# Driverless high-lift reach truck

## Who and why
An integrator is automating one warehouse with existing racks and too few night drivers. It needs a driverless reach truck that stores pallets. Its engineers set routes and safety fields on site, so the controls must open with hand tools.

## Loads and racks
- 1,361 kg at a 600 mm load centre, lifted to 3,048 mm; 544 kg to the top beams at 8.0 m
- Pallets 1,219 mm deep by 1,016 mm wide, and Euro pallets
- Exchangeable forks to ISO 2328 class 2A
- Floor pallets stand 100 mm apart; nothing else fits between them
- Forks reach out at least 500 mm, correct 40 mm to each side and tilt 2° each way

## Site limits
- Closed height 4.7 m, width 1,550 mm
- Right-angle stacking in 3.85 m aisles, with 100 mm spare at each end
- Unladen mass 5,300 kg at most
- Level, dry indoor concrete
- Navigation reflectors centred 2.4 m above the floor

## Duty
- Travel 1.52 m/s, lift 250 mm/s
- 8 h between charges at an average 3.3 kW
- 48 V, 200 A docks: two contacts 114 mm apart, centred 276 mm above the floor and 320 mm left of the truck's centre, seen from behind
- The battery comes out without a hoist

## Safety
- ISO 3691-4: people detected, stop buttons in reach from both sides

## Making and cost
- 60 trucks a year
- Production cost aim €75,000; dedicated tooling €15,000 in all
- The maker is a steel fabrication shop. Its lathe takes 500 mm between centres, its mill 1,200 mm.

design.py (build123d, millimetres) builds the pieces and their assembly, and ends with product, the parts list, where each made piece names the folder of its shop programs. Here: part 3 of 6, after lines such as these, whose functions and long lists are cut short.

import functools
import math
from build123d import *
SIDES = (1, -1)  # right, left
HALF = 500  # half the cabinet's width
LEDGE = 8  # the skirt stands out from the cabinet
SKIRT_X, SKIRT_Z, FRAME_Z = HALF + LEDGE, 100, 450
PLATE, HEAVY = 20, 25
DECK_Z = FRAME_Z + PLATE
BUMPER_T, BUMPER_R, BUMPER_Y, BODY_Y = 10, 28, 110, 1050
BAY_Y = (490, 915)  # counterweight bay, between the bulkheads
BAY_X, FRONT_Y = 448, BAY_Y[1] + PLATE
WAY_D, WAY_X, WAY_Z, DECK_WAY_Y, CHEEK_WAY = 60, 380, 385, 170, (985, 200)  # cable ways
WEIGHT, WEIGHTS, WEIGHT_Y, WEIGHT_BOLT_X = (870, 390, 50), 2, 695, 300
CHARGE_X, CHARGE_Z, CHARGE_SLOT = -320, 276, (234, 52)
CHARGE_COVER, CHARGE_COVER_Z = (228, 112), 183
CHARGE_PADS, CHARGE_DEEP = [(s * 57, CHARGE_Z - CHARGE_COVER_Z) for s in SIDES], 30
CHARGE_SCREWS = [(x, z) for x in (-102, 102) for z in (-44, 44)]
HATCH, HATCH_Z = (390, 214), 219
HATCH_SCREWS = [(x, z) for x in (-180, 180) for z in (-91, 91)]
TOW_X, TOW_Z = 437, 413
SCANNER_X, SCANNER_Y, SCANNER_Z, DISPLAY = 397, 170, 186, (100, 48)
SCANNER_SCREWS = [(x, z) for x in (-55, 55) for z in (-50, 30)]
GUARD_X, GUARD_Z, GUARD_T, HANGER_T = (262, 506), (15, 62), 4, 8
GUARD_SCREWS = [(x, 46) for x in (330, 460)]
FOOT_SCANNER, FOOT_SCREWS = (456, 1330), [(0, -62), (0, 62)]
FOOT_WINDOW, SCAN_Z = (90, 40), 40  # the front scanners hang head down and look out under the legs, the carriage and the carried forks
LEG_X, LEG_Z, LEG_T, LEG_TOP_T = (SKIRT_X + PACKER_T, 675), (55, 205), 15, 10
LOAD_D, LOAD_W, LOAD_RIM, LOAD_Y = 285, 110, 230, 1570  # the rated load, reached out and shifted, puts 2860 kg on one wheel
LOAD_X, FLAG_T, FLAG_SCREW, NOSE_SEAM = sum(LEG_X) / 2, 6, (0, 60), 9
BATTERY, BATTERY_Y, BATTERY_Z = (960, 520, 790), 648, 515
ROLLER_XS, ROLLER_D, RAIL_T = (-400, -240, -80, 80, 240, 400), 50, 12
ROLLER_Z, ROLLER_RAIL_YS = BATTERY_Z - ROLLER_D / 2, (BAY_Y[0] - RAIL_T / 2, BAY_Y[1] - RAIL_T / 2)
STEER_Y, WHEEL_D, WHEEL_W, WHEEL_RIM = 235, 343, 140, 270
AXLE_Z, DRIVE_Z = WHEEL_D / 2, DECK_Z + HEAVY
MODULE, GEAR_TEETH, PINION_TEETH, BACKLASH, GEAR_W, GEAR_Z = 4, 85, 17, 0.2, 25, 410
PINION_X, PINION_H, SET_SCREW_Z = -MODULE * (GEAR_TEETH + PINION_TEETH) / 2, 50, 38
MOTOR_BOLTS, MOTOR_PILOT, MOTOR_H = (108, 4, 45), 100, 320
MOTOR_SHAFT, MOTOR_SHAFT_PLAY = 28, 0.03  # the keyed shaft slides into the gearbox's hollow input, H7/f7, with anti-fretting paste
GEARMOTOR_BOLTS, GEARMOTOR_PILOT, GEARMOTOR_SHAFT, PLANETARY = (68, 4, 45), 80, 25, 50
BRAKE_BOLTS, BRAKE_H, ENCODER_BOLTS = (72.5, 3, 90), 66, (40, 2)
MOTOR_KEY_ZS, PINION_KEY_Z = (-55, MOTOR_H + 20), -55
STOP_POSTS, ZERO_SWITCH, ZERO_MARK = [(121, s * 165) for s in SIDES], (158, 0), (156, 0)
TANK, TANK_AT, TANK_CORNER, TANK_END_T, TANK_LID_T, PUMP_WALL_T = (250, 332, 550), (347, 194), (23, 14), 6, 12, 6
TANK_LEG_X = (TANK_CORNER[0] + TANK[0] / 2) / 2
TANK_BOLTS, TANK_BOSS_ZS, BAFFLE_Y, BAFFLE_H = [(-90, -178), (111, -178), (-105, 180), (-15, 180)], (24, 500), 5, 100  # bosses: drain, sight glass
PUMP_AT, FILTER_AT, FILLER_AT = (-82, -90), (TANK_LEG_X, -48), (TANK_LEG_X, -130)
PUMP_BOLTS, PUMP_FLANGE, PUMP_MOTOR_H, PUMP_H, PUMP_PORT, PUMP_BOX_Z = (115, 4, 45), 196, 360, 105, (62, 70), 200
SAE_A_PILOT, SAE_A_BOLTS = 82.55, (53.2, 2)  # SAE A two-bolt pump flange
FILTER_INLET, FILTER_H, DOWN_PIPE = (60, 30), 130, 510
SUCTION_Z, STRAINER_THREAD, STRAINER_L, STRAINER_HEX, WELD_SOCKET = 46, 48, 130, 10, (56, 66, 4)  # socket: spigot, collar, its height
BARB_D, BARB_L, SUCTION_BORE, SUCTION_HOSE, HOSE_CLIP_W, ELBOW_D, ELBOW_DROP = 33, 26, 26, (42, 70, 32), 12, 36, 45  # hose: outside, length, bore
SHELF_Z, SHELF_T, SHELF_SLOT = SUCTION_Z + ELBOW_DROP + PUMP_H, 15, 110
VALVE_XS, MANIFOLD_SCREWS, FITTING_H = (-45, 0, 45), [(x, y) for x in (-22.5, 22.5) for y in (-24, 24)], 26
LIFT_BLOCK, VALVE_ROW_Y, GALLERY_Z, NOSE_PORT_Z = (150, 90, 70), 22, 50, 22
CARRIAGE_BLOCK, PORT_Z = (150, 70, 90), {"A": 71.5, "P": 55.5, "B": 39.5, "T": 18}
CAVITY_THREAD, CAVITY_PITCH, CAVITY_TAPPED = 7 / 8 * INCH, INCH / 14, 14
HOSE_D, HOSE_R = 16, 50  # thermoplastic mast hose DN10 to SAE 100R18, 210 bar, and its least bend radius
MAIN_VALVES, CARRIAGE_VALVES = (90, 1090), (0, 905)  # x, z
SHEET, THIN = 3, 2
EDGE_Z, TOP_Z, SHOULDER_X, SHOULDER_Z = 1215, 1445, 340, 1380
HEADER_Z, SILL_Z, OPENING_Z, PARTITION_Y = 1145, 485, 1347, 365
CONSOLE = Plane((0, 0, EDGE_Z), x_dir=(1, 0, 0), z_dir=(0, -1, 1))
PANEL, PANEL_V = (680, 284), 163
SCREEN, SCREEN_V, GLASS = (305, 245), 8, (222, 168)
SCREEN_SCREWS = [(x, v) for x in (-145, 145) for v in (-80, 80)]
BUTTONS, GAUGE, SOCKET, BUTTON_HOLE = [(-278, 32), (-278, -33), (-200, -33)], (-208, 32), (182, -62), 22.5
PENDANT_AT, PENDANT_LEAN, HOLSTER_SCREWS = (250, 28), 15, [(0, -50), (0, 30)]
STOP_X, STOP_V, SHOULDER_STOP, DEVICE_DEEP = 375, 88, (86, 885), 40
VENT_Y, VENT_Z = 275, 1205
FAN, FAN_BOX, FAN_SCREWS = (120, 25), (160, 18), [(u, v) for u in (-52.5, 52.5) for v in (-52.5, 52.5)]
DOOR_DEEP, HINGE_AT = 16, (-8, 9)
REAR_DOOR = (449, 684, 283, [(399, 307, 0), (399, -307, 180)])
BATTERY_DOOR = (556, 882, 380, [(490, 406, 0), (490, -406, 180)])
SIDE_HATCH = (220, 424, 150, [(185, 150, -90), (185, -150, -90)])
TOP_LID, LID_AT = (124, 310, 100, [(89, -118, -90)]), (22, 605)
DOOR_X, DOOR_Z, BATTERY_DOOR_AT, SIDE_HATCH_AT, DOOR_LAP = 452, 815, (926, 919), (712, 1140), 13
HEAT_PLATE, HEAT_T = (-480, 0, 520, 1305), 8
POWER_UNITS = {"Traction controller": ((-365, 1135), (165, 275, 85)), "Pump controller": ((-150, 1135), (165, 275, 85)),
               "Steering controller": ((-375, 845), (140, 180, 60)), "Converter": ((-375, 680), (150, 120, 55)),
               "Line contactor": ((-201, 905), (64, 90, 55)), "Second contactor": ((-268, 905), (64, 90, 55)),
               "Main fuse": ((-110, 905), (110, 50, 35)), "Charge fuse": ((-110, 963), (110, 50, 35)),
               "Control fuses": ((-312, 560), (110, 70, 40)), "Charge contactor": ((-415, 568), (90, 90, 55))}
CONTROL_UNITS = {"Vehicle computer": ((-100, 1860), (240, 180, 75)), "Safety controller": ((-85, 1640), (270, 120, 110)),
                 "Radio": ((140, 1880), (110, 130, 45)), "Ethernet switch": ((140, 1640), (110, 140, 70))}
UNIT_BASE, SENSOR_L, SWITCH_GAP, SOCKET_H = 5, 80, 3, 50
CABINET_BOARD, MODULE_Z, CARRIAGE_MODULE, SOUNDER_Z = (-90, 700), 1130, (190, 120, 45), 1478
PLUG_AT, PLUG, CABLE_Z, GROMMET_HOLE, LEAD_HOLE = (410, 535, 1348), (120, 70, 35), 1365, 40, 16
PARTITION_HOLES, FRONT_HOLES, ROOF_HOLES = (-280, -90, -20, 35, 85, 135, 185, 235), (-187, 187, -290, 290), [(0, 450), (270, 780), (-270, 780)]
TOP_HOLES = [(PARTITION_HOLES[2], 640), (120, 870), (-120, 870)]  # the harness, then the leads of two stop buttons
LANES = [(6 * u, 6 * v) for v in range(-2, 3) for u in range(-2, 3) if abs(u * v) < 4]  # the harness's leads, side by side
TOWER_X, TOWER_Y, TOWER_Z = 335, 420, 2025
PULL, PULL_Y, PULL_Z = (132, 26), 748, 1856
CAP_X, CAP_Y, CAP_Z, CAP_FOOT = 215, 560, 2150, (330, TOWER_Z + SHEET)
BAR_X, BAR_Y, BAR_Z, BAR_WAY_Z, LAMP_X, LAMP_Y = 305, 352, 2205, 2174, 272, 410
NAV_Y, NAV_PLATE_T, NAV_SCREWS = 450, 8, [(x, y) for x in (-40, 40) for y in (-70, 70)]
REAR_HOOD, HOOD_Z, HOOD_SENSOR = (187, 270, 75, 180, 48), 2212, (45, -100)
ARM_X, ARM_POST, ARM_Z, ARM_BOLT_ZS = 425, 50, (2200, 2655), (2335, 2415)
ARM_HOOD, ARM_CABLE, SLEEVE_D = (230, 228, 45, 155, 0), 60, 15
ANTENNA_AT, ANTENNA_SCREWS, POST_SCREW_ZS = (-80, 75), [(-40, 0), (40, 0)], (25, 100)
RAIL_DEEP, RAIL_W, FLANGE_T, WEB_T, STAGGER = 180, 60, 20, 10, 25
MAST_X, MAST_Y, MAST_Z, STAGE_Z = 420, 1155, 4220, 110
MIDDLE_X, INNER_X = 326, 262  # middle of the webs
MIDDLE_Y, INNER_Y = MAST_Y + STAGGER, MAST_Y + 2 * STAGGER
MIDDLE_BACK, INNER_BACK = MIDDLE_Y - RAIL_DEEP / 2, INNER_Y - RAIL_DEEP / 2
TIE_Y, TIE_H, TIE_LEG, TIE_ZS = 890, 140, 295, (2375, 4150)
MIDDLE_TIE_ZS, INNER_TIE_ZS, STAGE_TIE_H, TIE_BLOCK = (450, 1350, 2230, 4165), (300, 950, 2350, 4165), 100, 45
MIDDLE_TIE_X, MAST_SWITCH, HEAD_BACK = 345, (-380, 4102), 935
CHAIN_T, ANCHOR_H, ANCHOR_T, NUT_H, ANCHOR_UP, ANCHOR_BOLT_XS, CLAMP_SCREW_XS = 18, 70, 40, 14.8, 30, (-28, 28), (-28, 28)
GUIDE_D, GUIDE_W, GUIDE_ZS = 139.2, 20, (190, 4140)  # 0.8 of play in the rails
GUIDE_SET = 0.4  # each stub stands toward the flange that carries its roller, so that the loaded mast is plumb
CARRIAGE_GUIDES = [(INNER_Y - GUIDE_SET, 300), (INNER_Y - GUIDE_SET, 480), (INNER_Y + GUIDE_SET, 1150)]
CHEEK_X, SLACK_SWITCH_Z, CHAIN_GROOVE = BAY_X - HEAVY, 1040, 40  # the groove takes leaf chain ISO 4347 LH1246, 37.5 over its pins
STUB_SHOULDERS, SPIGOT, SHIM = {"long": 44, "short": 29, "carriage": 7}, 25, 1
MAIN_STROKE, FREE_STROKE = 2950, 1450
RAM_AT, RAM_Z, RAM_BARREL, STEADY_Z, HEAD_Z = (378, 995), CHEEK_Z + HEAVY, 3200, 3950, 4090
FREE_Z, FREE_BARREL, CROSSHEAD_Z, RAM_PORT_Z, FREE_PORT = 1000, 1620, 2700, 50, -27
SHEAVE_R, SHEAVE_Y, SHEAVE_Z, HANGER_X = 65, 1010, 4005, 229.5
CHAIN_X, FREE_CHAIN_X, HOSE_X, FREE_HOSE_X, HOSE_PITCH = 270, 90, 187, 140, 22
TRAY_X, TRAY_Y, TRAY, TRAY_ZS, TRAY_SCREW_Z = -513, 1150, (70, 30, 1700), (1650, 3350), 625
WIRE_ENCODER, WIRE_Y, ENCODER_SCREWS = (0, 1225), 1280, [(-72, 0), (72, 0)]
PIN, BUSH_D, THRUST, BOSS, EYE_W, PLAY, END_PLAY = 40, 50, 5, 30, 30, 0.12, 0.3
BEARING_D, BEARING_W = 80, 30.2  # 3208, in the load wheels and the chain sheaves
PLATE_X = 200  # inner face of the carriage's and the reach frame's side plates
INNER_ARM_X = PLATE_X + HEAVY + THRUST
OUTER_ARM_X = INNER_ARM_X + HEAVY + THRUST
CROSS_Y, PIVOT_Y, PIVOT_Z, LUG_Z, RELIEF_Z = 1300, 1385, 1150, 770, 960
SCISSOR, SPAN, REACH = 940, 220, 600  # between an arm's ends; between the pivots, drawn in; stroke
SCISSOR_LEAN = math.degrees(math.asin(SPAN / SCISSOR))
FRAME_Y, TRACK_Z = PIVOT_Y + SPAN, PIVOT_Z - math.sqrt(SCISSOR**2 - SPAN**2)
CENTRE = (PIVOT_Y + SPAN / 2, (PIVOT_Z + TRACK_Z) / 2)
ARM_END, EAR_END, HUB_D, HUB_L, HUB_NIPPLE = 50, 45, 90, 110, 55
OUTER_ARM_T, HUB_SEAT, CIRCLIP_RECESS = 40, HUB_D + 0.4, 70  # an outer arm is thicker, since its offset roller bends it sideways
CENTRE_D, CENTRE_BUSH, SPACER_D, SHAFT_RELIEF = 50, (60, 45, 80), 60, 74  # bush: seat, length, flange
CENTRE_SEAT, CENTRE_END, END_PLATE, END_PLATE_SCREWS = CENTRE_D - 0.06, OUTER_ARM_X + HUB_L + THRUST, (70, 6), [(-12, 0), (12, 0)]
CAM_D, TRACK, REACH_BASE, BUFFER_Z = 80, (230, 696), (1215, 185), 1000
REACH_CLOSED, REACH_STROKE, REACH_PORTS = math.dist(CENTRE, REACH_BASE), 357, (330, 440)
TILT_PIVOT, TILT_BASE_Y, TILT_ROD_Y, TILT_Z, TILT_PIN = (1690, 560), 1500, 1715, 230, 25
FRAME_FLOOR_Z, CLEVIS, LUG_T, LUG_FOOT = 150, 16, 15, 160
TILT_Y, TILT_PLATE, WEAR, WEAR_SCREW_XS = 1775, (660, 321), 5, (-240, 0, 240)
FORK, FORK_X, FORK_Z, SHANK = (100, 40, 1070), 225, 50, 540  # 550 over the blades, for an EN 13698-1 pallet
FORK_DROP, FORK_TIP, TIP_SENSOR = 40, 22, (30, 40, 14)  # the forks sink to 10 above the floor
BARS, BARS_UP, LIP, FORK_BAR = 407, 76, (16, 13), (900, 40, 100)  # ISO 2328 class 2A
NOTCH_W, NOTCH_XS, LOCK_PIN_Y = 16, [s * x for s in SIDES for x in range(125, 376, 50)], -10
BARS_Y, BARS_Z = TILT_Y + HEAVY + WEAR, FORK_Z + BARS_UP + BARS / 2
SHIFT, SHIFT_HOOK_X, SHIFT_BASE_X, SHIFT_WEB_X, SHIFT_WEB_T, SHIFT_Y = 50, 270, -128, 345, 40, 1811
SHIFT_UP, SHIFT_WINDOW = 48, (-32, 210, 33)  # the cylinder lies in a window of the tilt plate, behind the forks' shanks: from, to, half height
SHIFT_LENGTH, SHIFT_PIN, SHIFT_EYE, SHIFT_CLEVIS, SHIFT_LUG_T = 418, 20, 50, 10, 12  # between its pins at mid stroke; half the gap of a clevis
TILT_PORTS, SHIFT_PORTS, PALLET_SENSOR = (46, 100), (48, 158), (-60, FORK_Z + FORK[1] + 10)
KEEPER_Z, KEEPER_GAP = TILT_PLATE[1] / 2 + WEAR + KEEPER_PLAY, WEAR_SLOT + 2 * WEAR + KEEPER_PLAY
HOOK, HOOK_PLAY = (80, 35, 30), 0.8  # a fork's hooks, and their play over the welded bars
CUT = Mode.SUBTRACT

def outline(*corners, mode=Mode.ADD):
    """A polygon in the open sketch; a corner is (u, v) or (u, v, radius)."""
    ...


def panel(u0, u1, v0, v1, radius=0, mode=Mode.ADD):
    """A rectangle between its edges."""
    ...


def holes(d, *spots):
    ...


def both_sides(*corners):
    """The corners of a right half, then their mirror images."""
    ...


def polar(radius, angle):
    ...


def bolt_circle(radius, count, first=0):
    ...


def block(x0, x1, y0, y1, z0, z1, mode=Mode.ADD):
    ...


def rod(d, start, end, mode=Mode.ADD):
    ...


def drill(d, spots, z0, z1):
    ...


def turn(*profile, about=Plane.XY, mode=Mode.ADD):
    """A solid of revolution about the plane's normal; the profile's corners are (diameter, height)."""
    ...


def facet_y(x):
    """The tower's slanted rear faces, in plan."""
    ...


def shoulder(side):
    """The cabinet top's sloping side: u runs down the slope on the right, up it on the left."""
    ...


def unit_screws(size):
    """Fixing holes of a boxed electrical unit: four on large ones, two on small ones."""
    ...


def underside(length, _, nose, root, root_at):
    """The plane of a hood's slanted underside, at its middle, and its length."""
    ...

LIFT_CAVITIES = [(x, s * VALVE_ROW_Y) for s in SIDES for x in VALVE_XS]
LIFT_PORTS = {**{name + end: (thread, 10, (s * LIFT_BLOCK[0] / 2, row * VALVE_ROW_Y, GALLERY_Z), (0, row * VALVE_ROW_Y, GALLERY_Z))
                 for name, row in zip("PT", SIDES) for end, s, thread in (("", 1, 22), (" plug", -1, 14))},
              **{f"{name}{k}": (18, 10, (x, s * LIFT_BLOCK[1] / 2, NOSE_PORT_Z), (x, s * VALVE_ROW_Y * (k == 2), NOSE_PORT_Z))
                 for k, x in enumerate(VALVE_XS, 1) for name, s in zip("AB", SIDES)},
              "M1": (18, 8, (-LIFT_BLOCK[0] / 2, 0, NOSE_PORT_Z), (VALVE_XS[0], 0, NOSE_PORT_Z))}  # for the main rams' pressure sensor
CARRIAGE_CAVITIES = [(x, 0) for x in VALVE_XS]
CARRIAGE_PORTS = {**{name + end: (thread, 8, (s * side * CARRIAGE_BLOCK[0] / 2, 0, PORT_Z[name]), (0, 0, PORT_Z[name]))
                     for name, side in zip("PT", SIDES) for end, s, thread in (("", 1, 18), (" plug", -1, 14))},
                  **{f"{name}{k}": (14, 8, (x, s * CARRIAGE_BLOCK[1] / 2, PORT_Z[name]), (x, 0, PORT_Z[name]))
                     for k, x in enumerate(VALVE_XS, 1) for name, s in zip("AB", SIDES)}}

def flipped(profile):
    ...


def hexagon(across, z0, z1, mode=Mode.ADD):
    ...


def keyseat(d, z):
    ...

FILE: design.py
def make_traction_rotor():
    top, end = MOTOR_H + BRAKE_H, MOTOR_SHAFT - MOTOR_SHAFT_PLAY
    with BuildPart() as rotor:
        turn((0, -78), (MOTOR_SHAFT - 1, -78), (end, -77), (end, -29), (30, -29), (30, 25.1), (40, 25.1), (40, 60), (115, 60), (115, 260), (40, 260),
             (40, MOTOR_H - 25.1), (30, MOTOR_H - 25.1), (30, MOTOR_H + 40), (12, MOTOR_H + 40), (12, top + 20), (0, top + 20))
        keyseat(MOTOR_SHAFT, MOTOR_KEY_ZS[0])
        keyseat(30, MOTOR_KEY_ZS[1])
    return rotor.part


def make_brake_body():
    with BuildPart() as brake:
        turn((130, 0), (165, 0), (165, BRAKE_H - 3), (159, BRAKE_H), (52, BRAKE_H), (52, 11.2), (130, 11.2))
        drill(8.4, bolt_circle(*BRAKE_BOLTS), 0, BRAKE_H)
        drill(4, bolt_circle(*ENCODER_BOLTS), BRAKE_H - 10, BRAKE_H)
    return brake.part


def make_brake_disc():
    with BuildPart() as disc:
        turn((30, 0.1), (124, 0.1), (124, 11.1), (48, 11.1), (48, 36), (30, 36))
        block(0, 18.3, -4, 4, 0, 36, CUT)
    return disc.part


def make_motor_encoder():
    with BuildPart() as encoder:
        turn((12.2, 0), (92, 0), (92, 3), (58, 3), (58, 36, 3), (0, 36), (0, 24), (12.2, 24))
        drill(4.5, bolt_circle(*ENCODER_BOLTS), 0, 3)
    return encoder.part


def make_gearmotor_case():
    with BuildPart() as case:
        with BuildSketch():
            RectangleRounded(118, 118, 10)
            holes(9, *bolt_circle(*GEARMOTOR_BOLTS))
        extrude(amount=12)
        turn((0, -20), (GEARMOTOR_PILOT - 2, -20), (GEARMOTOR_PILOT - 0.05, -19), (GEARMOTOR_PILOT - 0.05, 0), (110, 0), (110, 120), (100, 125), (100, 285),
             (70, 290), (70, 325, 4), (0, 325))
        turn((0, -20), (30.06, -20), (30.06, 20), (90, 20), (90, 110), (14.06, 110), (14.06, 140), (61, 140), (61, 265), (14.06, 265), (14.06, 302), (0, 302), mode=CUT)
    return case.part


def make_gearmotor_shaft():
    """The output shaft with its planet carrier; the motor's sun pinion reaches into it."""
    with BuildPart() as shaft:
        turn((0, -84), (GEARMOTOR_SHAFT - 1, -84), (GEARMOTOR_SHAFT - 0.02, -83), (GEARMOTOR_SHAFT - 0.02, -35), (30, -35), (30, 20.1), (88, 20.1),
             (88, 109.9), (14.2, 109.9), (14.2, 78), (0, 78))
        keyseat(GEARMOTOR_SHAFT, PINION_KEY_Z)
    return shaft.part


def make_gearmotor_rotor():
    with BuildPart() as rotor:
        turn((0, 80), (14, 80), (14, 140.1), (60, 140.1), (60, 264.9), (14, 264.9), (14, 300), (0, 300))
    return rotor.part

def make_pump_motor():
    with BuildPart() as motor:
        with BuildSketch():
            RectangleRounded(PUMP_FLANGE, PUMP_FLANGE, 16)
            holes(11, *bolt_circle(*PUMP_BOLTS))
        extrude(amount=15)
        turn((0, 15), (178, 15), (178, PUMP_MOTOR_H - 20), (150, PUMP_MOTOR_H), (0, PUMP_MOTOR_H))
        block(-40, 40, -120, -80, PUMP_BOX_Z - 35, PUMP_BOX_Z + 35)  # terminal box
        drill(SAE_A_PILOT + 0.05, [(0, 0)], 0, 8)
        drill(10, bolt_circle(*SAE_A_BOLTS), 0, 22)
    return motor.part


def make_gear_pump():
    """It hangs under its motor, with the suction port in its end cover and the pressure port in its side."""
    with BuildPart() as pump:
        with BuildSketch():
            SlotOverall(132, 92)
            holes(11, *bolt_circle(*SAE_A_BOLTS))
        extrude(amount=13)
        with BuildSketch():
            RectangleRounded(84, 100, 20)
        extrude(amount=PUMP_H)
        rod(SAE_A_PILOT, (0, 0, 0), (0, 0, -6))
        rod(36, (0, 0, PUMP_PORT[1]), (0, *PUMP_PORT))
        rod(22, (0, PUMP_PORT[0] - 16, PUMP_PORT[1]), (0, *PUMP_PORT), CUT)
        drill(33, [(0, 0)], PUMP_H - 22, PUMP_H)
    return pump.part


def make_suction_strainer():  # it screws into the tank from outside; its gauze is left off
    end = STRAINER_HEX + BARB_L
    with BuildPart() as strainer:
        turn((0, -STRAINER_L), (44, -STRAINER_L), (44, -18), (STRAINER_THREAD, -16), (STRAINER_THREAD, 0), (BARB_D, 0), (BARB_D, end - 3), (BARB_D - 2, end), (0, end))
        hexagon(55, 0, STRAINER_HEX)
        drill(SUCTION_BORE, [(0, 0)], 5 - STRAINER_L, end)
        for z in (25, 60, 90):
            rod(24, (-30, 0, z - STRAINER_L), (30, 0, z - STRAINER_L), CUT)
    return strainer.part


def make_weld_socket():
    spigot, collar, height = WELD_SOCKET
    with BuildPart() as socket:
        turn((STRAINER_THREAD, -18), (spigot - 2, -18), (spigot, -17), (spigot, -height), (collar, -height), (collar, 0), (STRAINER_THREAD, 0))
    return socket.part


def make_suction_elbow():
    """Its lock nut sets the way that the barb points."""
    end, barb = ELBOW_D / 2 + BARB_L, Plane((0, 0, ELBOW_DROP), z_dir=(-1, 0, 0))
    with BuildPart() as elbow:
        add(make_screw_in(33, 18, 41, ELBOW_D, ELBOW_DROP + 20))
        turn((0, 0), (BARB_D, 0), (BARB_D, end - 3), (BARB_D - 2, end), (0, end), about=barb)
        drill(SUCTION_BORE + 1, [(0, 0)], -18, ELBOW_DROP + 15)
        rod(SUCTION_BORE, barb.origin, (-end, 0, ELBOW_DROP), CUT)
    return elbow.part


def make_suction_hose():
    d, length, bore = SUCTION_HOSE
    with BuildPart() as hose:
        turn((bore, 0), (d, 0), (d, length), (bore, length))
    return hose.part


def make_hose_clip():
    d, half = SUCTION_HOSE[0], HOSE_CLIP_W / 2
    with BuildPart() as clip:
        turn((d, -half), (d + 1.6, -half), (d + 1.6, half), (d, half))
        block(-10, 10, d / 2 + 0.2, d / 2 + 11, -half, half)  # the worm's housing
        rod(8, (-18, d / 2 + 6, 0), (0, d / 2 + 6, 0))
    return clip.part


def make_screw_in(thread, depth, across, d, height):
    """A part that screws into a port: stud, hexagon, round body."""
    with BuildPart() as part:
        turn((0, -depth), (thread - 1, -depth), (thread, 0.5 - depth), (thread, 0), (thread, 8), (d, 8), (d, height - 1), (d - 2, height), (0, height))
        hexagon(across, 0, 8)
    return part.part


def make_cartridge_valve(steps, coil=True):
    """Each seal is drawn as a land that fills its step of the cavity; the necks between them keep the galleries open. The valve is shut."""
    with BuildPart() as valve:
        add(make_screw_in(CAVITY_THREAD, 11, 27, *((38, 70) if coil else (24, 11))))
        rod(12, (0, 0, -11), (0, 0, -steps[-3][1] - 7))
        for (_, start), (d, _) in zip(steps, steps[1:-1]):
            rod(d, (0, 0, -start - 3), (0, 0, -start - 7))
            rod(6, (-10, 0, 5 - start), (10, 0, 5 - start), CUT)
        if coil:
            block(-9, 9, 12, 30, 40, 62)  # plug
    return valve.part


def make_return_filter():
    """Its element comes out under the cap; its down pipe ends below the lowest oil level."""
    out, z = FILTER_INLET
    with BuildPart() as can:
        add(make_screw_in(22, 12, 30, 76, FILTER_H))
        hexagon(24, FILTER_H, FILTER_H + 10)
        rod(30, (0, 0, z), (0, out, z))
        rod(19, (0, 0, 0), (0, 0, -DOWN_PIPE))
        drill(17, [(0, 0)], -DOWN_PIPE, FILTER_H - 10)
        rod(16, (0, 0, z), (0, out, z), CUT)
    return can.part


def make_barrel_sensor():
    with BuildPart() as sensor:
        turn((0, 0), (17, 0), (18, 0.5), (18, 70), (12, 70), (12, SENSOR_L), (0, SENSOR_L))
    return sensor.part


def make_hose_fitting(thread, across, bore, height=FITTING_H):
    with BuildPart() as fitting:
        add(make_screw_in(thread, 12, across, across - 1, height))
        drill(bore, [(0, 0)], -12, height)
    return fitting.part


def make_ram_barrel(d, plunger, length, port, pad=None):
    """A single-acting ram that stands on z = 0; port is the angle at which its hose enters."""
    with BuildPart() as barrel:
        turn((0, 0), (d - 2, 0), (d, 1), (d, length - 2), (d - 4, length), (plunger + 0.1, length), (plunger + 0.1, length - 70),
             (plunger + 6, length - 70), (plunger + 6, 40), (0, 40))
        drill(12, [(0, 0)], 0, 24)
        rod(HOSE_D + 1, (0, 0, RAM_PORT_Z), (*polar(d, port), RAM_PORT_Z), CUT)
        if pad:
            block(plunger / 2 + 3.5, MAST_X - RAM_AT[0], -15, 15, pad - 25, pad + 25)
            rod(10, (plunger / 2 + 4, 0, pad), (d, 0, pad), CUT)
    return barrel.part


def ram_plunger(d, barrel, stroke, top, raised=0):
    collar = barrel - 70 - stroke  # the guide collar meets the gland at full stroke
    turn((0, 40 + raised), (d + 5.9, 40 + raised), (d + 5.9, collar), (d, collar), (d, top), (0, top))


def make_main_ram_rod():
    top = HEAD_Z - RAM_Z
    with BuildPart() as plunger:
        ram_plunger(50, RAM_BARREL, MAIN_STROKE, top)
        drill(16, [(0, 0)], top - 30, top)
    return plunger.part


def make_free_ram_rod():
    eye = CROSSHEAD_Z - FREE_Z
    with BuildPart() as plunger:
        ram_plunger(70, FREE_BARREL, FREE_STROKE, eye - 35, FORK_DROP / 2)
        with BuildSketch(Plane.YZ):
            outline(*both_sides((42, eye - 45), (42, eye + 42, 40)))
            holes(BUSH_D, (0, eye))
        extrude(amount=45, both=True)
    return plunger.part


def cylinder_eye(bore, d, width, z, way):
    with BuildSketch(Plane.YZ) as eye:
        with Locations((0, z)):
            Circle(d / 2)
        panel(-0.3 * d, 0.3 * d, *sorted((z, z + way * (d / 2 + 3))))
        holes(bore, (0, z))
    extrude(eye.sketch, width / 2, both=True)


def cylinder_tube(d, bore, piston_rod, start, stroke, gland):
    """A double-acting cylinder's tube along z; its piston is 25 long."""
    floor = start + 12
    end = floor + 25 + stroke
    turn((0, start), (d - 4, start), (d, start + 2), (d, end + gland - 2), (d - 4, end + gland), (piston_rod + 0.1, end + gland), (piston_rod + 0.1, end),
         (bore, end), (bore, floor), (0, floor))


def cylinder_rod(bore, d, piston, end):
    turn((0, piston), (bore - 0.1, piston), (bore - 0.1, piston + 25), (d, piston + 25), (d, end), (0, end))


def make_reach_barrel():
    with BuildPart() as barrel:
        cylinder_tube(60, 50, 30, 37, REACH_STROKE, 90)
        cylinder_eye(PIN + 0.1, 70, EYE_W - END_PLAY, 0, 1)
        for z in REACH_PORTS:
            rod(22, (0, -26, z), (0, -44, z))
        rod(10, (0, -33, 50), (0, -33, REACH_PORTS[0]))  # feed pipe to the cap end
    return barrel.part


def make_reach_rod():
    with BuildPart() as piston_rod:
        cylinder_rod(50, 30, 49, REACH_CLOSED - 36)
        cylinder_eye(CENTRE_D + 0.1, 70, EYE_W - END_PLAY, REACH_CLOSED, -1)
    return piston_rod.part


def make_tilt_barrel():
    with BuildPart() as barrel:
        cylinder_tube(73, 63, 35, 27, 40.5, 50)
        cylinder_eye(TILT_PIN, 50, 2 * CLEVIS - 0.6, 0, 1)
        for z in TILT_PORTS:
            rod(22, (0, -33, z), (0, -50, z))
    return barrel.part


def make_tilt_rod():
    length = TILT_ROD_Y - TILT_BASE_Y
    with BuildPart() as piston_rod:
        cylinder_rod(63, 35, 56.4, length - 27)
        cylinder_eye(TILT_PIN, 50, 2 * CLEVIS - 0.6, length, -1)
    return piston_rod.part


def ball_eye(z, way):
    """An eye with a spherical plain bearing, whose ball stands proud of it; the two are one solid."""
    cylinder_eye(SHIFT_PIN, SHIFT_EYE, 2 * SHIFT_CLEVIS - 4, z, way)
    half = SHIFT_CLEVIS - END_PLAY
    rod(25, (-half, 0, z), (half, 0, z))
    rod(SHIFT_PIN, (-half, 0, z), (half, 0, z), CUT)


def make_shift_barrel():
    with BuildPart() as barrel:
        cylinder_tube(60, 50, 25, SHIFT_EYE / 2 + 2, 2 * SHIFT, 40)
        ball_eye(0, 1)
        for z in SHIFT_PORTS:
            rod(18, (0, -26, z), (0, -42, z))
    return barrel.part


def make_shift_rod():
    with BuildPart() as piston_rod:
        cylinder_rod(50, 25, SHIFT_EYE / 2 + 14 + SHIFT, SHIFT_LENGTH - SHIFT_EYE / 2 - 2)
        ball_eye(SHIFT_LENGTH, -1)
    return piston_rod.part


def make_chain_anchor():
    """The stud runs down through its lug, whose upper face is z = 0."""
    with BuildPart() as anchor:
        rod(16, (0, 0, -65), (0, 0, 30))
        with BuildSketch(Plane.YZ):
            outline(*both_sides((10, 30), (10, ANCHOR_H, 9)))
            holes(8, (0, ANCHOR_H - 10))
        extrude(amount=CHAIN_GROOVE / 2, both=True)
    return anchor.part


def make_hose_clamp():
    with BuildPart() as clamp:
        block(-36, 36, -15, 15, 0, 38)
        for s in SIDES:
            rod(HOSE_D, (s * HOSE_PITCH / 2, -15, 25), (s * HOSE_PITCH / 2, 15, 25), CUT)
        drill(6.6, [(x, 0) for x in CLAMP_SCREW_XS], 0, 38)
    return clamp.part


def make_buffer():
    with BuildPart() as buffer:
        turn((0, -15), (8, -15), (8, 0), (25, 0), (25, SPAN - 2 * CAM_D, 5), (0, SPAN - 2 * CAM_D))
    return buffer.part


def make_fork():
    """Forged, with hooks to ISO 2328 class 2A, a pocket in its tip and a bore for the sensor's lead."""
    (width, thick, blade), (hook, back, height), top = FORK, HOOK, BARS_UP + BARS
    with BuildPart() as fork:
        with BuildSketch(Plane.YZ):
            outline((0, 0, 45), (450, 0), (thick + blade, thick - FORK_TIP), (thick + blade, thick), (thick, thick, 25), (thick, SHANK, 15), (0, SHANK))
        extrude(amount=width / 2, both=True)
        with BuildSketch(Plane.YZ):
            for z, s in ((top, 1), (BARS_UP - HOOK_PLAY, -1)):
                claw, crown = z - s * (LIP[1] - 1), z + s * (height + 1 - LIP[1])
                outline((0, z), (-LIP[0] - 0.5, z), (-LIP[0] - 0.5, claw), (-back, claw), (-back, crown, 8), (0, crown))
        extrude(amount=hook / 2, both=True)
        drill(18, [(0, LOCK_PIN_Y)], top, top + height)
        drill(NOTCH_W, [(0, LOCK_PIN_Y)], top - LIP[1], top)
        with Locations(AT_TIP):
            Box(*TIP_SENSOR, mode=CUT)
        rod(6, (0, 0, thick / 2), AT_TIP.position, CUT)
    return fork.part


def make_tip_sensor():
    with BuildPart() as sensor:
        with Locations((0, -1, 0)):
            Box(TIP_SENSOR[0], TIP_SENSOR[1] - 2, TIP_SENSOR[2])
    return sensor.part


def make_lock_pin():
    with BuildPart() as plunger:
        turn((0, -29), (14, -29), (NOTCH_W - 0.5, -28), (NOTCH_W - 0.5, -16), (18, -16), (18, 0), (19, 0), (19, 2), (8, 2), (8, 16), (16, 18), (16, 30, 3), (0, 30))
        hexagon(16, 2, 9)
    return plunger.part


def make_fan():
    size, deep = FAN
    with BuildPart() as fan:
        with BuildSketch():
            RectangleRounded(size, size, 6)
            holes(size - 4, (0, 0))
            holes(4.4, *FAN_SCREWS)
            Circle(22)
        extrude(amount=deep)
        with BuildSketch(Plane.XY.offset(deep)):
            for angle in (45, 135):
                Rectangle(size, 5, rotation=angle)
        extrude(amount=-3)
        with PolarLocations(38, 7), Locations(Pos(0, 0, 11) * Rot(35, 0, 0)):
            Box(36, 24, 1.5)
    return fan.part


def make_battery_tray():
    x, y, h = BATTERY[0] / 2, BATTERY[1] / 2, BATTERY[2]
    with BuildPart() as tray:
        block(-x, x, -y, y, 0, h)
        fillet(tray.edges().filter_by(Axis.Z), 8)
        block(6 - x, x - 6, 6 - y, y - 6, 8, h, CUT)
        rod(30, (-x, 0, h - 28), (x, 0, h - 28), CUT)  # lifting eyes
    return tray.part


def make_battery_cells():
    x, y, top = BATTERY[0] / 2 - 6, BATTERY[1] / 2 - 6, BATTERY[2] - 60
    with BuildPart() as cells:
        block(-x, x, -y, y, 8, top - 10)
        with Locations((0, 0, top - 5)), GridLocations(x / 3, y / 2, 6, 4):
            Box(x / 3 - 4, y / 2 - 4, 10)
        with Locations((0, 0, top + 8)), GridLocations(x / 3, y / 2, 6, 4):
            Cylinder(16, 16)  # filler caps
        with Locations((0, 0, top + 5)), GridLocations(x / 3, y / 2, 5, 4):
            Box(90, 24, 10)  # links
    return cells.part


def make_battery_roller():
    half = (ROLLER_RAIL_YS[1] - ROLLER_RAIL_YS[0]) / 2
    end = [(ROLLER_D, half - 8), (ROLLER_D - 3, half - 6.5), (15, half - 6.5), (15, half + 5.5), (0, half + 5.5)]
    with BuildPart() as roller:
        turn(*flipped(end), *end)
    return roller.part


def make_boxed_unit(size):
    """An electrical unit on its base plate, with terminals on its face."""
    width, height, depth = size
    with BuildPart() as unit:
        with BuildSketch():
            RectangleRounded(width, height, 4)
            holes(5.5, *unit_screws(size))
        extrude(amount=UNIT_BASE)
        with BuildSketch():
            RectangleRounded(width - 4, height - 32, 6)
        extrude(amount=depth - 12)
        chamfer(unit.edges().group_by(Axis.Z)[-1], 3)
        with Locations(*[(x, y, depth - 6) for x, y in terminals(size)]):
            Box(14, 12, 12)
    return unit.part


def terminals(size):
    count, rows = (size[0] - 6) // 26, 1 + (size[1] >= 90)
    return [((k - (count - 1) / 2) * 26, min(0, 32 - size[1] / 2) + 26 * row) for row in range(rows) for k in range(count)]


def make_charge_block():
    up = CHARGE_Z - CHARGE_COVER_Z
    with BuildPart() as holder:
        block(-122, 122, -56, up + 36, -CHARGE_DEEP, 0)
        drill(10.5, CHARGE_PADS, -CHARGE_DEEP, 0)
        drill(5, CHARGE_SCREWS, -12, 0)
    return holder.part


def make_charge_pad():
    with BuildPart() as pad:
        Box(100, 36, 6, align=(Align.CENTER, Align.CENTER, Align.MIN))
        chamfer(pad.edges().group_by(Axis.Z)[-1], 2)
        rod(10, (0, 0, 0), (0, 0, -CHARGE_DEEP - 20))  # terminal stud
    return pad.part


def make_rear_scanner():
    """It hangs upside down; the origin lies on its back, level with the display."""
    with BuildPart() as scanner:
        with BuildSketch(Plane.XY.offset(-76)):
            panel(-77.5, 77.5, -160, 0, 12)
        extrude(amount=125)
        for x, z in SCANNER_SCREWS:
            rod(6, (x, 0, z), (x, -12, z), CUT)
    return scanner.part


def make_scanner_display():
    with BuildPart() as display:
        Box(80, 30, 2, align=(Align.CENTER, Align.CENTER, Align.MIN))
    return display.part


def make_scanner_window(d, height):
    with BuildPart() as optics:
        turn((0, 0), (0.82 * d, 0), (d, height - 8), (d, height, 3), (0, height))
    return optics.part


def make_flanged_scanner(width, depth, height, screws, hole, sunk=0):
    with BuildPart() as scanner:
        with BuildSketch():
            RectangleRounded(width + 8 * bool(sunk), 2 * screws[-1][1] + 16, 8)
            holes(hole, *screws)
        extrude(amount=UNIT_BASE)
        with BuildSketch(Plane.XY.offset(-sunk)):
            RectangleRounded(width, depth, 16)
        extrude(amount=height + sunk)
        chamfer(scanner.edges().group_by(Axis.Z)[-1], 6)
    return scanner.part


def make_front_scanner():
    """Its neck reaches down through the bed plate."""
    with BuildPart() as scanner:
        add(make_flanged_scanner(102, 104, 110, FOOT_SCREWS, 6.6))
        rod(FOOT_WINDOW[0], (0, 0, 0), (0, 0, SCAN_Z + FOOT_WINDOW[1] / 2 - SKIRT_Z))
    return scanner.part


def make_wire_encoder():
    with BuildPart() as encoder:
        with BuildSketch():
            RectangleRounded(164, 110, 6)
            holes(6.6, *ENCODER_SCREWS)
        extrude(amount=UNIT_BASE)
        with BuildSketch(Plane.YZ):
            outline(*both_sides((64, 0), (64, 125, 10)))
        extrude(amount=45, both=True)
        rod(58, (45, 0, 75), (62, 0, 75))
        rod(14, (0, WIRE_Y - WIRE_ENCODER[1], 120), (0, WIRE_Y - WIRE_ENCODER[1], 140))
    return encoder.part


def make_antenna():
    with BuildPart() as antenna:
        with BuildSketch():
            RectangleRounded(100, 30, 4)
            holes(5.5, *ANTENNA_SCREWS)
        extrude(amount=UNIT_BASE)
        block(-15, 15, -15, 15, 0, 30)
        turn((0, 15), (22, 15), (22, 70), (12, 90), (10, 260, 4), (0, 260), about=Plane((0, 0, 16), x_dir=(1, 0, 0), z_dir=(0, 1, 0)))
    return antenna.part


def make_screen():
    with BuildPart() as screen:
        with BuildSketch():
            RectangleRounded(*SCREEN, 8)
        extrude(amount=11)
        chamfer(screen.edges().group_by(Axis.Z)[-1], 3)
        Box(SCREEN[0] - 36, SCREEN[1] - 36, 48, align=(Align.CENTER, Align.CENTER, Align.MAX))
        with Locations((0, 0, 11)):
            Box(GLASS[0] + 3, GLASS[1] + 3, 6, mode=CUT)
        drill(4, SCREEN_SCREWS, 0, 8.5)
    return screen.part


def make_screen_glass():
    with BuildPart() as glass:
        Box(*GLASS, 2, align=(Align.CENTER, Align.CENTER, Align.MIN))
    return glass.part


def make_panel_device(*front):
    """A device for a 22.5 mm hole; front is its profile outside the panel."""
    with BuildPart() as device:
        turn((0, -DEVICE_DEEP), (20, -DEVICE_DEEP), (20, -14), (22, -14), (22, 0), *front)
    return device.part


def make_gauge():
    with BuildPart() as gauge:
        add(make_panel_device((0, 0)))
        with BuildSketch():
            RectangleRounded(72, 26, 3)
        extrude(amount=5)
    return gauge.part


def make_key_switch():
    with BuildPart() as switch:
        add(make_panel_device((30, 0), (30, 9), (24, 11), (20, 11), (20, 16), (0, 16)))
        block(-1.2, 1.2, -5, 5, 4, 16, CUT)
    return switch.part


def make_stop_head():
    with BuildPart() as head:
        turn((0, 0), (22, 0), (22, 9), (40, 11), (40, 22, 5), (16, 25), (0, 25))
    return head.part


def make_lamp_lens():
    with BuildPart() as lens:
        turn((0, 0), (58, 0), (54, 65, 12), (0, 65))
    return lens.part


def make_pendant():
    with BuildPart() as pendant:
        with BuildSketch():
            outline(*both_sides((28, -93, 10), (40, -40, 40), (40, 105, 18)))
        extrude(amount=42)
        fillet(pendant.edges().group_by(Axis.Z)[-1], 8)
        chamfer(pendant.edges().group_by(Axis.Z)[0], 2.5)
        block(-8, 8, -60, 40, 0, 4, CUT)
        with Locations((0, 10, 42)), GridLocations(30, 30, 2, 3):
            Cylinder(9, 5)  # keys
        with Locations((0, 76, 42)):
            Cylinder(14, 16)  # steering knob
        rod(16, (0, -90, 26), (0, -120, 26))
    return pendant.part


def make_pull():
    """A flush pull that snaps into sheet of up to 3 mm."""
    with BuildPart() as pull:
        with BuildSketch():
            RectangleRounded(PULL[0] + 12, PULL[1] + 10, 3)
        extrude(amount=2)
        with BuildSketch():
            RectangleRounded(PULL[0] - 0.4, PULL[1] - 0.4, 2)
        extrude(amount=-18)
        with BuildSketch(Plane.YZ):
            outline(*both_sides((PULL[1] / 2 - 0.3, -9), (PULL[1] / 2 + 0.5, -SHEET - 0.05)))
        extrude(amount=20, both=True)
        block(2 - PULL[0] / 2, PULL[0] / 2 - 2, 1.6 - PULL[1] / 2, PULL[1] / 2 - 1.6, -16.5, 2, CUT)
    return pull.part


def make_grommet(hole, lip, bore, wall=SHEET):
    with BuildPart() as grommet:
        turn((bore, 2.5), (lip, 2.5), (lip, 0), (hole, 0), (hole, -wall), (lip, -wall), (lip, -wall - 2.5), (bore, -wall - 2.5))
    return grommet.part


def make_harness_seal():
    with BuildPart() as seal:
        add(make_grommet(GROMMET_HOLE, 44, 0))
        drill(5, LANES, -SHEET - 2.5, 2.5)
    return seal.part


def make_hinge_base():
    """The two outer knuckles and the pin, in the door's coordinates."""
    x, z = HINGE_AT
    with BuildPart() as base:
        for s in SIDES:
            rod(14, (x, s * 15, z), (x, s * 38, z))
            block(x - 6, x + 4, *sorted((s * 15, s * 38)), 0, z)
        rod(6, (x, -15, z), (x, 15, z))
    return base.part


def make_hinge_leaf():
    x, z = HINGE_AT
    with BuildPart() as leaf:
        rod(14, (x, -14.9, z), (x, 14.9, z))
        block(x, 0, -14.9, 14.9, z - 6, z + 2)
        rod(6.1, (x, -15, z), (x, 15, z), CUT)
    return leaf.part


def make_latch_housing():
    with BuildPart() as housing:
        with BuildSketch():
            panel(-16, 16, -70, 20, 5)
        extrude(amount=4)
        rod(22, (0, 0, 0), (0, 0, -12))
        turn((0, -12), (10.1, -12), (10.1, -6), (16, -6), (16, -2), (10.1, -2), (10.1, 4), (0, 4), mode=CUT)
    return housing.part


def make_latch_lever():
    with BuildPart() as lever:
        turn((0, -27), (10, -27), (10, -5.9), (15.8, -5.9), (15.8, -2.1), (10, -2.1), (10, 5), (0, 5))
        with BuildSketch(Plane.XY.offset(4.2)):
            panel(-10, 10, -62, 12, 5)
        extrude(amount=5)
    return lever.part


def make_latch_cam():
    with BuildPart() as cam:
        with BuildSketch():
            panel(-9, 9, -10, 33, 6)
        extrude(amount=-3)
        hexagon(16, -8, -3)
        drill(10, [(0, 0)], -8, 0)
    return cam.part


# ======== Where things sit

UP, DOWN, RIGHT, LEFT, FORE, BACK = (0, 0, 1), (0, 0, -1), (1, 0, 0), (-1, 0, 0), (0, 1, 0), (0, -1, 0)


def facing(way, x, y, z):
    """A place whose z axis points that way; on an upright face its y axis points up."""
    return Plane((x, y, z), x_dir=RIGHT if way[2] else (-way[1], way[0], 0), z_dir=way).location


def outward(x, y, z):
    return [facing((s, 0, 0), s * x, y, z) for s in SIDES]


def inward(x, y, z):
    return [facing((-s, 0, 0), s * x, y, z) for s in SIDES]


def pair(x, y, z, turned=Rot()):
    return [Pos(s * x, y, z) * turned for s in SIDES]


def on(places, z=0, spots=((0, 0),)):
    """The spots of a hole pattern at the height z over each place."""
    return [place * Pos(x, y, z) for place in (places if isinstance(places, list) else [places]) for x, y in spots]


def under(places, z=0, spots=((0, 0),)):
    return [place * Rot(180, 0, 0) for place in on(places, -z, spots)]


def copies(piece, places):
    return [place * piece for place in places]


OVER, ROUND = Rot(0, 180, 0), Rot(0, 0, 180)
AT_LOAD_WHEELS = outward(LOAD_X, LOAD_Y, LOAD_D / 2)
AT_WHEEL_BEARINGS = [p for wheel in AT_LOAD_WHEELS for p in on(wheel, LOAD_W / 2 - BEARING_W) + under(wheel, LOAD_W / 2 - BEARING_W)]
AT_LOAD_AXLES = inward(LEG_X[1], LOAD_Y, LOAD_D / 2)
AT_HATCH, AT_CHARGE = facing(BACK, 0, -LEDGE, HATCH_Z), facing(BACK, CHARGE_X, BUMPER_T - LEDGE, CHARGE_COVER_Z)
AT_FOOT_SCANNERS, AT_WIRE_ENCODER = pair(*FOOT_SCANNER, SKIRT_Z), Pos(*WIRE_ENCODER, SKIRT_Z)

AT_DRIVE, AT_GEARBOX, AT_WHEEL = Pos(0, STEER_Y, DRIVE_Z), Pos(0, STEER_Y, AXLE_Z), facing(RIGHT, 0, STEER_Y, AXLE_Z)
AT_SLEW, AT_BRAKE = Pos(0, STEER_Y, GEAR_Z + GEAR_W), Pos(0, STEER_Y, DRIVE_Z + MOTOR_H)
AT_GEARMOTOR, AT_PINION = Pos(PINION_X, STEER_Y, DRIVE_Z), Pos(PINION_X, STEER_Y, GEAR_Z)
AT_KEYS = [shaft * Pos(x, 0, z) * Rot(0, 90, 0) for shaft, x, z in ((AT_DRIVE, 10, MOTOR_KEY_ZS[0]), (AT_DRIVE, 11, MOTOR_KEY_ZS[1]), (AT_GEARMOTOR, 8.5, PINION_KEY_Z))]
AT_TANK = Pos(*TANK_AT, DECK_Z + TANK_END_T)
AT_FILTER, AT_FILLER = on(AT_TANK, TANK[2] + TANK_LID_T, [FILTER_AT, FILLER_AT])
AT_SHELF = AT_TANK * Pos(*PUMP_AT, SHELF_Z)
AT_PUMP = AT_SHELF * Rot(0, 0, -90)
AT_GEAR_PUMP, AT_TANK_BOSSES = AT_PUMP * Rot(180, 0, 0), [AT_TANK * facing(BACK, TANK_LEG_X, -TANK[1] / 2, z) for z in TANK_BOSS_ZS]
AT_OUTLET, AT_STRAINER = AT_GEAR_PUMP * facing(FORE, 0, *PUMP_PORT), AT_TANK * facing(BACK, PUMP_AT[0], TANK_CORNER[1] - WELD_SOCKET[2], SUCTION_Z)
AT_SUCTION_HOSE = AT_STRAINER * Pos(0, 0, STRAINER_HEX)
AT_MANIFOLDS = [facing(BACK, MAIN_VALVES[0], PARTITION_Y, MAIN_VALVES[1]), facing(FORE, CARRIAGE_VALVES[0], CROSS_Y + PLATE, CARRIAGE_VALVES[1])]
AT_PORTS = [{name: place * facing(tuple((Vector(mouth) - end).normalized()), *mouth) for name, (_, _, mouth, end) in ports.items()}
            for place, ports in zip(AT_MANIFOLDS, (LIFT_PORTS, CARRIAGE_PORTS))]
AT_FITTINGS = {"Large hose fitting": [AT_PORTS[0]["P"], AT_PORTS[0]["T"], AT_OUTLET],
               "Hose fitting": [AT_PORTS[0][name] for name in ("A1", "B1", "A2", "B2", "A3")] + [AT_PORTS[1][name] for name in "PT"],
               "Small hose fitting": [AT_PORTS[1][side + k] for k in "13" for side in "AB"],
               "Port plug": [ports[name + " plug"] for ports in AT_PORTS for name in "PT"],
               "Pressure sensor": [AT_PORTS[0]["B3"], AT_PORTS[0]["M1"]]}  # free-lift ram, main rams
AT_POPPETS, AT_RETURN_VALVES = (on(AT_MANIFOLDS[0] * turned, LIFT_BLOCK[2], LIFT_CAVITIES[:3]) for turned in (Rot(), ROUND))
AT_CARRIAGE_VALVES = on(AT_MANIFOLDS[1], CARRIAGE_BLOCK[2], CARRIAGE_CAVITIES)
AT_PRESSURE_SENSORS = AT_FITTINGS["Pressure sensor"]

# Each door: its piece, its sizes, its place, how far it opens
DOORS = {"right door": ("Rear door-1", REAR_DOOR, Plane((DOOR_X, 0, DOOR_Z), LEFT, BACK).location, 180),
         "left door": ("Rear door-2", REAR_DOOR, Plane((-DOOR_X, 0, DOOR_Z), RIGHT, BACK).location, 180),
         "battery door": ("Battery door-1", BATTERY_DOOR, Plane((-HALF, *BATTERY_DOOR_AT), BACK, LEFT).location, 168),
         "side hatch": ("Side hatch-1", SIDE_HATCH, Plane((HALF, *SIDE_HATCH_AT), UP, RIGHT).location, 176),
         "top lid": ("Top lid-1", TOP_LID, shoulder(1).location * Pos(LID_AT), 114.8)}
AT_HINGES = [place * Pos(0, s * sizes[2]) for _, sizes, place, _ in DOORS.values() for s in SIDES]
HINGES = [("Hinge", k) for k in range(1, 7)] + [("Friction hinge", k) for k in range(1, 5)]  # the hatch and the lid stay where they are left
AT_LATCHES = [place * Pos(x, y, DOOR_DEEP) * Rot(0, 0, turned) for _, sizes, place, _ in DOORS.values() for x, y, turned in sizes[3]]
AT_PANEL = CONSOLE.location * Pos(0, PANEL_V, SHEET)
AT_HOLSTER = AT_PANEL * Location(PENDANT_AT, PENDANT_LEAN)
AT_STOPS = on(CONSOLE.location, 0, [(s * STOP_X, STOP_V) for s in SIDES]) + [shoulder(s).location * Pos(s * SHOULDER_STOP[0], SHOULDER_STOP[1]) for s in SIDES]
AT_LAMPS, AT_SOUNDER, AT_FANS = pair(LAMP_X, LAMP_Y, BAR_Z), facing(FORE, 0, FRONT_Y, SOUNDER_Z), inward(HALF - SHEET, VENT_Y, VENT_Z)
AT_RING_NUTS = under(AT_PANEL, SHEET, [*BUTTONS, GAUGE, SOCKET]) + under(AT_STOPS + AT_LAMPS + [AT_SOUNDER], SHEET)
CONTROL_Y = FRONT_Y - SHEET - 12
AT_UNITS = {**{name: (facing(BACK, x, PARTITION_Y - HEAT_T, z), size) for name, ((x, z), size) in POWER_UNITS.items()},
            **{name: (facing(BACK, x, CONTROL_Y - SHEET, z), size) for name, ((x, z), size) in CONTROL_UNITS.items()},
            "Battery plug": (facing(LEFT, *PLUG_AT), PLUG), "Carriage module": (facing(FORE, 0, CROSS_Y + PLATE, MODULE_Z), CARRIAGE_MODULE)}
AT_BOARD = facing(BACK, CABINET_BOARD[0], PARTITION_Y - HEAT_T, CABINET_BOARD[1])

# Each kind of grommet, by the piece that it sits in
GROMMETS = {"Grommet": {"Partition": [facing(BACK, x, PARTITION_Y, CABLE_Z) for x in PARTITION_HOLES],
                        "Front wall": [facing(FORE, x, FRONT_Y, CABLE_Z) for x in FRONT_HOLES],
                        "Cap saddle": [facing(DOWN, 0, NAV_Y, CAP_Z - SHEET)], "Tower roof": under(Pos(), -TOWER_Z, ROOF_HOLES)},
            "Harness seal": {"Cabinet top": on(Pos(), TOP_Z, TOP_HOLES[:1])}, "Lead seal": {"Cabinet top": on(Pos(), TOP_Z, TOP_HOLES[1:])},
            "Chassis grommet": {"Front bulkhead": [facing(BACK, s * WAY_X, BAY_Y[1], WAY_Z) for s in SIDES],
                                "Rear bulkhead": [facing(FORE, -WAY_X, BAY_Y[0], WAY_Z)], "Deck": [Pos(-WAY_X, DECK_WAY_Y, DECK_Z)]},
            "Plate grommet": {f"Mast cheek-{k}": [place] for k, place in enumerate(inward(CHEEK_X, *CHEEK_WAY), 1)}}
AT_GROMMETS = {kind: sum(hosts.values(), []) for kind, hosts in GROMMETS.items()}
AT_PULLS = outward(TOWER_X, PULL_Y, PULL_Z) + [facing(BACK, 0, facet_y(0) - SHEET, PULL_Z)]
AT_NAV, AT_REAR_HOOD = Pos(0, NAV_Y, BAR_Z + NAV_PLATE_T), Pos(0, BAR_Y, HOOD_Z) * Rot(0, 0, -90)
AT_REAR_FLOOR = AT_REAR_HOOD * underside(*REAR_HOOD)[0].location
AT_ARM_HOODS = [Pos(s * (ARM_X + ARM_POST / 2), TIE_Y - ARM_HOOD[1] / 2, ARM_Z[1]) * Rot(0, 0, 90 - 90 * s) for s in SIDES]
AT_ARM_FLOORS = [place * underside(*ARM_HOOD)[0].location for place in AT_ARM_HOODS]
AT_LEAD_HOLES, AT_SPARE_HOLES = ([place * facing(RIGHT, SHEET, hand * s * (ARM_HOOD[1] - ARM_POST) / 2, -ARM_CABLE) for s, place in zip(SIDES, AT_ARM_HOODS)] for hand in SIDES)
ANTENNA_PLATE = Vector(ARM_X + ARM_POST / 2, TIE_Y - ARM_POST, ARM_Z[0])
AT_ANTENNA = facing(LEFT, *(ANTENNA_PLATE + (0, *ANTENNA_AT)))

# Guide rollers, right then left: stub, the body and the piece that carry it, the lift that turns it, the rail it runs on, its place
OUTER_RAILS, MIDDLE_RAILS, INNER_RAILS = ("Right outer rail-1", "Left outer rail-1"), ("Middle rail-1", "Middle rail-2"), ("Inner rail-1", "Inner rail-2")
GUIDES = [(kind, body, carriers[k], lift, rails[k], place) for kind, body, carriers, lift, rails, places in (
    ("long", "chassis", OUTER_RAILS, "main lift", MIDDLE_RAILS, inward(MAST_X - FLANGE_T, MIDDLE_Y - GUIDE_SET, GUIDE_ZS[1])),
    ("long", "middle mast", MIDDLE_RAILS, "main lift", OUTER_RAILS, outward(MIDDLE_X + WEB_T / 2, MAST_Y - GUIDE_SET, GUIDE_ZS[0])),
    ("short", "middle mast", MIDDLE_RAILS, "inner stage", INNER_RAILS, inward(MIDDLE_X - WEB_T / 2, INNER_Y - GUIDE_SET, GUIDE_ZS[1])),
    ("short", "inner mast", INNER_RAILS, "inner stage", MIDDLE_RAILS, outward(INNER_X + WEB_T / 2, MIDDLE_Y - GUIDE_SET, GUIDE_ZS[0])),
    *[("carriage", "carriage", ("Carriage side-1", "Carriage side-2"), "free lift", INNER_RAILS, outward(PLATE_X + HEAVY, y, z))
      for y, z in CARRIAGE_GUIDES]) for k, place in enumerate(places)]
AT_STUBS = {kind: [g[-1] for g in GUIDES if g[0] == kind] for kind in STUB_SHOULDERS}
AT_GUIDES = [g[-1] * Pos(0, 0, STUB_SHOULDERS[g[0]]) for g in GUIDES]
AT_CHAIN_SHEAVES = outward(CHAIN_X, SHEAVE_Y, SHEAVE_Z) + outward(FREE_CHAIN_X, INNER_Y, CROSSHEAD_Z)
AT_HOSE_SHEAVES = inward(HOSE_X, SHEAVE_Y, SHEAVE_Z) + outward(FREE_HOSE_X, INNER_Y, CROSSHEAD_Z)
COLLAR_Z, FOOT_LUG_Z = INNER_TIE_ZS[2] + STAGE_TIE_H / 2, INNER_TIE_ZS[0] - 35
# Chain anchors on the outer tie, the inner mast's foot, the collar and the carriage, with the thickness of their lugs
ANCHORS = [(place, lug) for x, y, z, lug in ((CHAIN_X, SHEAVE_Y - SHEAVE_R, TIE_ZS[0] + ANCHOR_UP + ANCHOR_T / 2, ANCHOR_T), (CHAIN_X, SHEAVE_Y + SHEAVE_R, FOOT_LUG_Z + HEAVY, HEAVY),
           (FREE_CHAIN_X, INNER_Y - SHEAVE_R, COLLAR_Z, HEAVY), (FREE_CHAIN_X, INNER_Y + SHEAVE_R, LUG_Z + HEAVY, HEAVY)) for place in pair(x, y, z)]
AT_CLAMPS = ([facing(FORE, s * HOSE_X, TIE_Y + PLATE + 10, TIE_ZS[0] - 30) for s in SIDES]
             + [facing(FORE, s * FREE_HOSE_X, INNER_BACK, z - 20) for z in INNER_TIE_ZS[::2] for s in SIDES]
             + [facing(FORE, -FREE_HOSE_X, CROSS_Y + PLATE, RELIEF_Z)])
AT_TRAY_BRACKETS = [Pos(TRAY_X, TRAY_Y, z + s * TRAY_SCREW_Z) for z in TRAY_ZS for s in SIDES]

AT_SHORT_PINS = outward(PLATE_X, PIVOT_Y, PIVOT_Z) + inward(PLATE_X + HEAVY, *TILT_PIVOT)
AT_LONG_PINS = inward(PLATE_X + HEAVY, *REACH_BASE) + outward(PLATE_X, FRAME_Y, PIVOT_Z)
AT_INNER_ARMS = pair(INNER_ARM_X + HEAVY / 2, PIVOT_Y, PIVOT_Z, Rot(SCISSOR_LEAN, 0, 0))
AT_OUTER_ARMS = [Pos(s * (OUTER_ARM_X + HEAVY / 2), FRAME_Y, PIVOT_Z) * Rot(-SCISSOR_LEAN, 0, 0) * Rot(0, 0, 90 - 90 * s) for s in SIDES]
AT_HUBS, AT_EARS = outward(OUTER_ARM_X, *CENTRE), pair(PLATE_X - THRUST - HEAVY / 2, *TILT_PIVOT)
AT_BUSHES = outward(INNER_ARM_X, PIVOT_Y, PIVOT_Z) + outward(OUTER_ARM_X, FRAME_Y, PIVOT_Z) + inward(PLATE_X - THRUST, *TILT_PIVOT)
AT_CENTRE_BUSHES, AT_END_PLATES = AT_HUBS + inward(OUTER_ARM_X + HUB_L, *CENTRE), outward(CENTRE_END, *CENTRE)
AT_NIPPLES = on(AT_INNER_ARMS + AT_OUTER_ARMS, ARM_END) + [hub * facing(FORE, 0, HUB_D / 2, HUB_NIPPLE) for hub in AT_HUBS] + on(AT_EARS, EAR_END)
AT_CAMS = inward(PLATE_X + HEAVY, FRAME_Y, TRACK_Z) + inward(PLATE_X + HEAVY, PIVOT_Y, TRACK_Z)
AT_END_COVERS = outward(OUTER_ARM_X + OUTER_ARM_T, PIVOT_Y, TRACK_Z)
AT_REACH_CYLINDERS = pair(PLATE_X - BOSS - EYE_W / 2, *REACH_BASE, Rot(-math.degrees(math.asin((CENTRE[0] - REACH_BASE[0]) / REACH_CLOSED)), 0, 0))
AT_TILT_CYLINDER = Pos(0, TILT_BASE_Y, TILT_Z) * Rot(-90, 0, 0)
AT_TILT_PINS = [facing(LEFT, CLEVIS + LUG_T, y, TILT_Z) for y in (TILT_BASE_Y, TILT_ROD_Y)]
AT_SHIFT_CYLINDER = Pos(SHIFT_BASE_X, SHIFT_Y, BARS_Z + SHIFT_UP) * Rot(0, 90, 0)
AT_SHIFT_EYES = on(Pos(SHIFT_BASE_X, SHIFT_Y, BARS_Z + SHIFT_UP), 0, [(0, 0), (SHIFT_LENGTH, 0)])
AT_SHIFT_LUGS = [[eye * Pos(0, 0, -s * (SHIFT_CLEVIS + SHIFT_LUG_T / 2)) for s in SIDES] for eye in AT_SHIFT_EYES]
AT_SHIFT_PINS = on(AT_SHIFT_EYES, -SHIFT_CLEVIS - SHIFT_LUG_T)
AT_BARS = [Pos(0, BARS_Y, BARS_Z) * turned for turned in (Rot(), OVER)]  # the upper bar and the lower one, turned over
AT_WEAR = on([Pos(0, TILT_Y + HEAVY / 2, BARS_Z) * turned for turned in (Rot(), Rot(180, 0, 0))], TILT_PLATE[1] / 2 + WEAR)
AT_KEEPERS, AT_FORKS = on(AT_BARS[1], KEEPER_Z, [(s * SHIFT_HOOK_X, 0) for s in SIDES]), pair(FORK_X, BARS_Y + FORK_BAR[1], FORK_Z)
AT_TIP = Pos(0, FORK[1] + FORK[2] - TIP_SENSOR[1] / 2, FORK[1] - FORK_TIP / 2)  # in a fork
AT_CIRCLIPS = {"Sheave circlip": on(AT_CHAIN_SHEAVES[:2], BEARING_W / 2) + on(AT_HOSE_SHEAVES, HOSE_PITCH + 0.2),
               "Roller circlip": on(AT_CAMS, HEAVY),
               "Pin circlip": on(AT_SHORT_PINS, 2 * HEAVY + THRUST + END_PLAY) + on(AT_LONG_PINS, 2 * HEAVY + THRUST + BOSS + END_PLAY)}
AT_SWITCHES = [Pos(ZERO_SWITCH[0], STEER_Y, GEAR_Z + GEAR_W + 10), facing(BACK, MAST_SWITCH[0], HEAD_BACK - SWITCH_GAP, MAST_SWITCH[1]),
               *[facing(FORE, s * FREE_CHAIN_X, INNER_Y + SHEAVE_R + CHAIN_T / 2 + SWITCH_GAP, SLACK_SWITCH_Z) for s in SIDES]]  # the last two see a slack chain
AT_PHOTOCELLS = [*under(AT_REAR_FLOOR, -22, [HOOD_SENSOR]), facing(BACK, PALLET_SENSOR[0], BARS_Y + FORK_BAR[1], PALLET_SENSOR[1])]
AT_SENSOR_NUTS = [AT_DRIVE * Pos(ZERO_SWITCH), facing(BACK, MAST_SWITCH[0], TIE_Y, MAST_SWITCH[1]), *on(AT_REAR_FLOOR, SHEET, [HOOD_SENSOR]),
                  facing(FORE, PALLET_SENSOR[0], BARS_Y, PALLET_SENSOR[1]), *[facing(FORE, s * FREE_CHAIN_X, CROSS_Y + PLATE, SLACK_SWITCH_Z) for s in SIDES]]


def unit_screw_places(names):
    return [p for name in names for p in on(AT_UNITS[name][0], UNIT_BASE, unit_screws(AT_UNITS[name][1]))]


# Every screw goes in with medium-strength thread lock.
CAP, BUTTON = "ISO4762", "ISO7380"
SCREWS = {
    "Counterweight bolt": (CAP, 20, WEIGHTS * WEIGHT[2] + PLATE, pair(WEIGHT_BOLT_X, WEIGHT_Y, SKIRT_Z + PLATE + WEIGHTS * WEIGHT[2])),
    "Flag screw": (BUTTON, 8, 20, under(AT_LOAD_AXLES, FLAG_T, [FLAG_SCREW])),
    "Tow hole screw": (CAP, 16, 35, [facing(BACK, s * TOW_X, -LEDGE, TOW_Z) for s in SIDES]),
    "Hatch screw": (BUTTON, 8, 12, on(AT_HATCH, THIN, HATCH_SCREWS)),
    "Contact screw": (BUTTON, 5, 20, on(AT_CHARGE, BUMPER_T + THIN, CHARGE_SCREWS)),
    "Rear scanner screw": (CAP, 6, 16, on(facing(FORE, SCANNER_X, SCANNER_Y, SCANNER_Z), HANGER_T, SCANNER_SCREWS)),
    "Guard screw": (BUTTON, 8, 12, [facing(FORE, x, SCANNER_Y + HANGER_T + GUARD_T, z) for x, z in GUARD_SCREWS]),
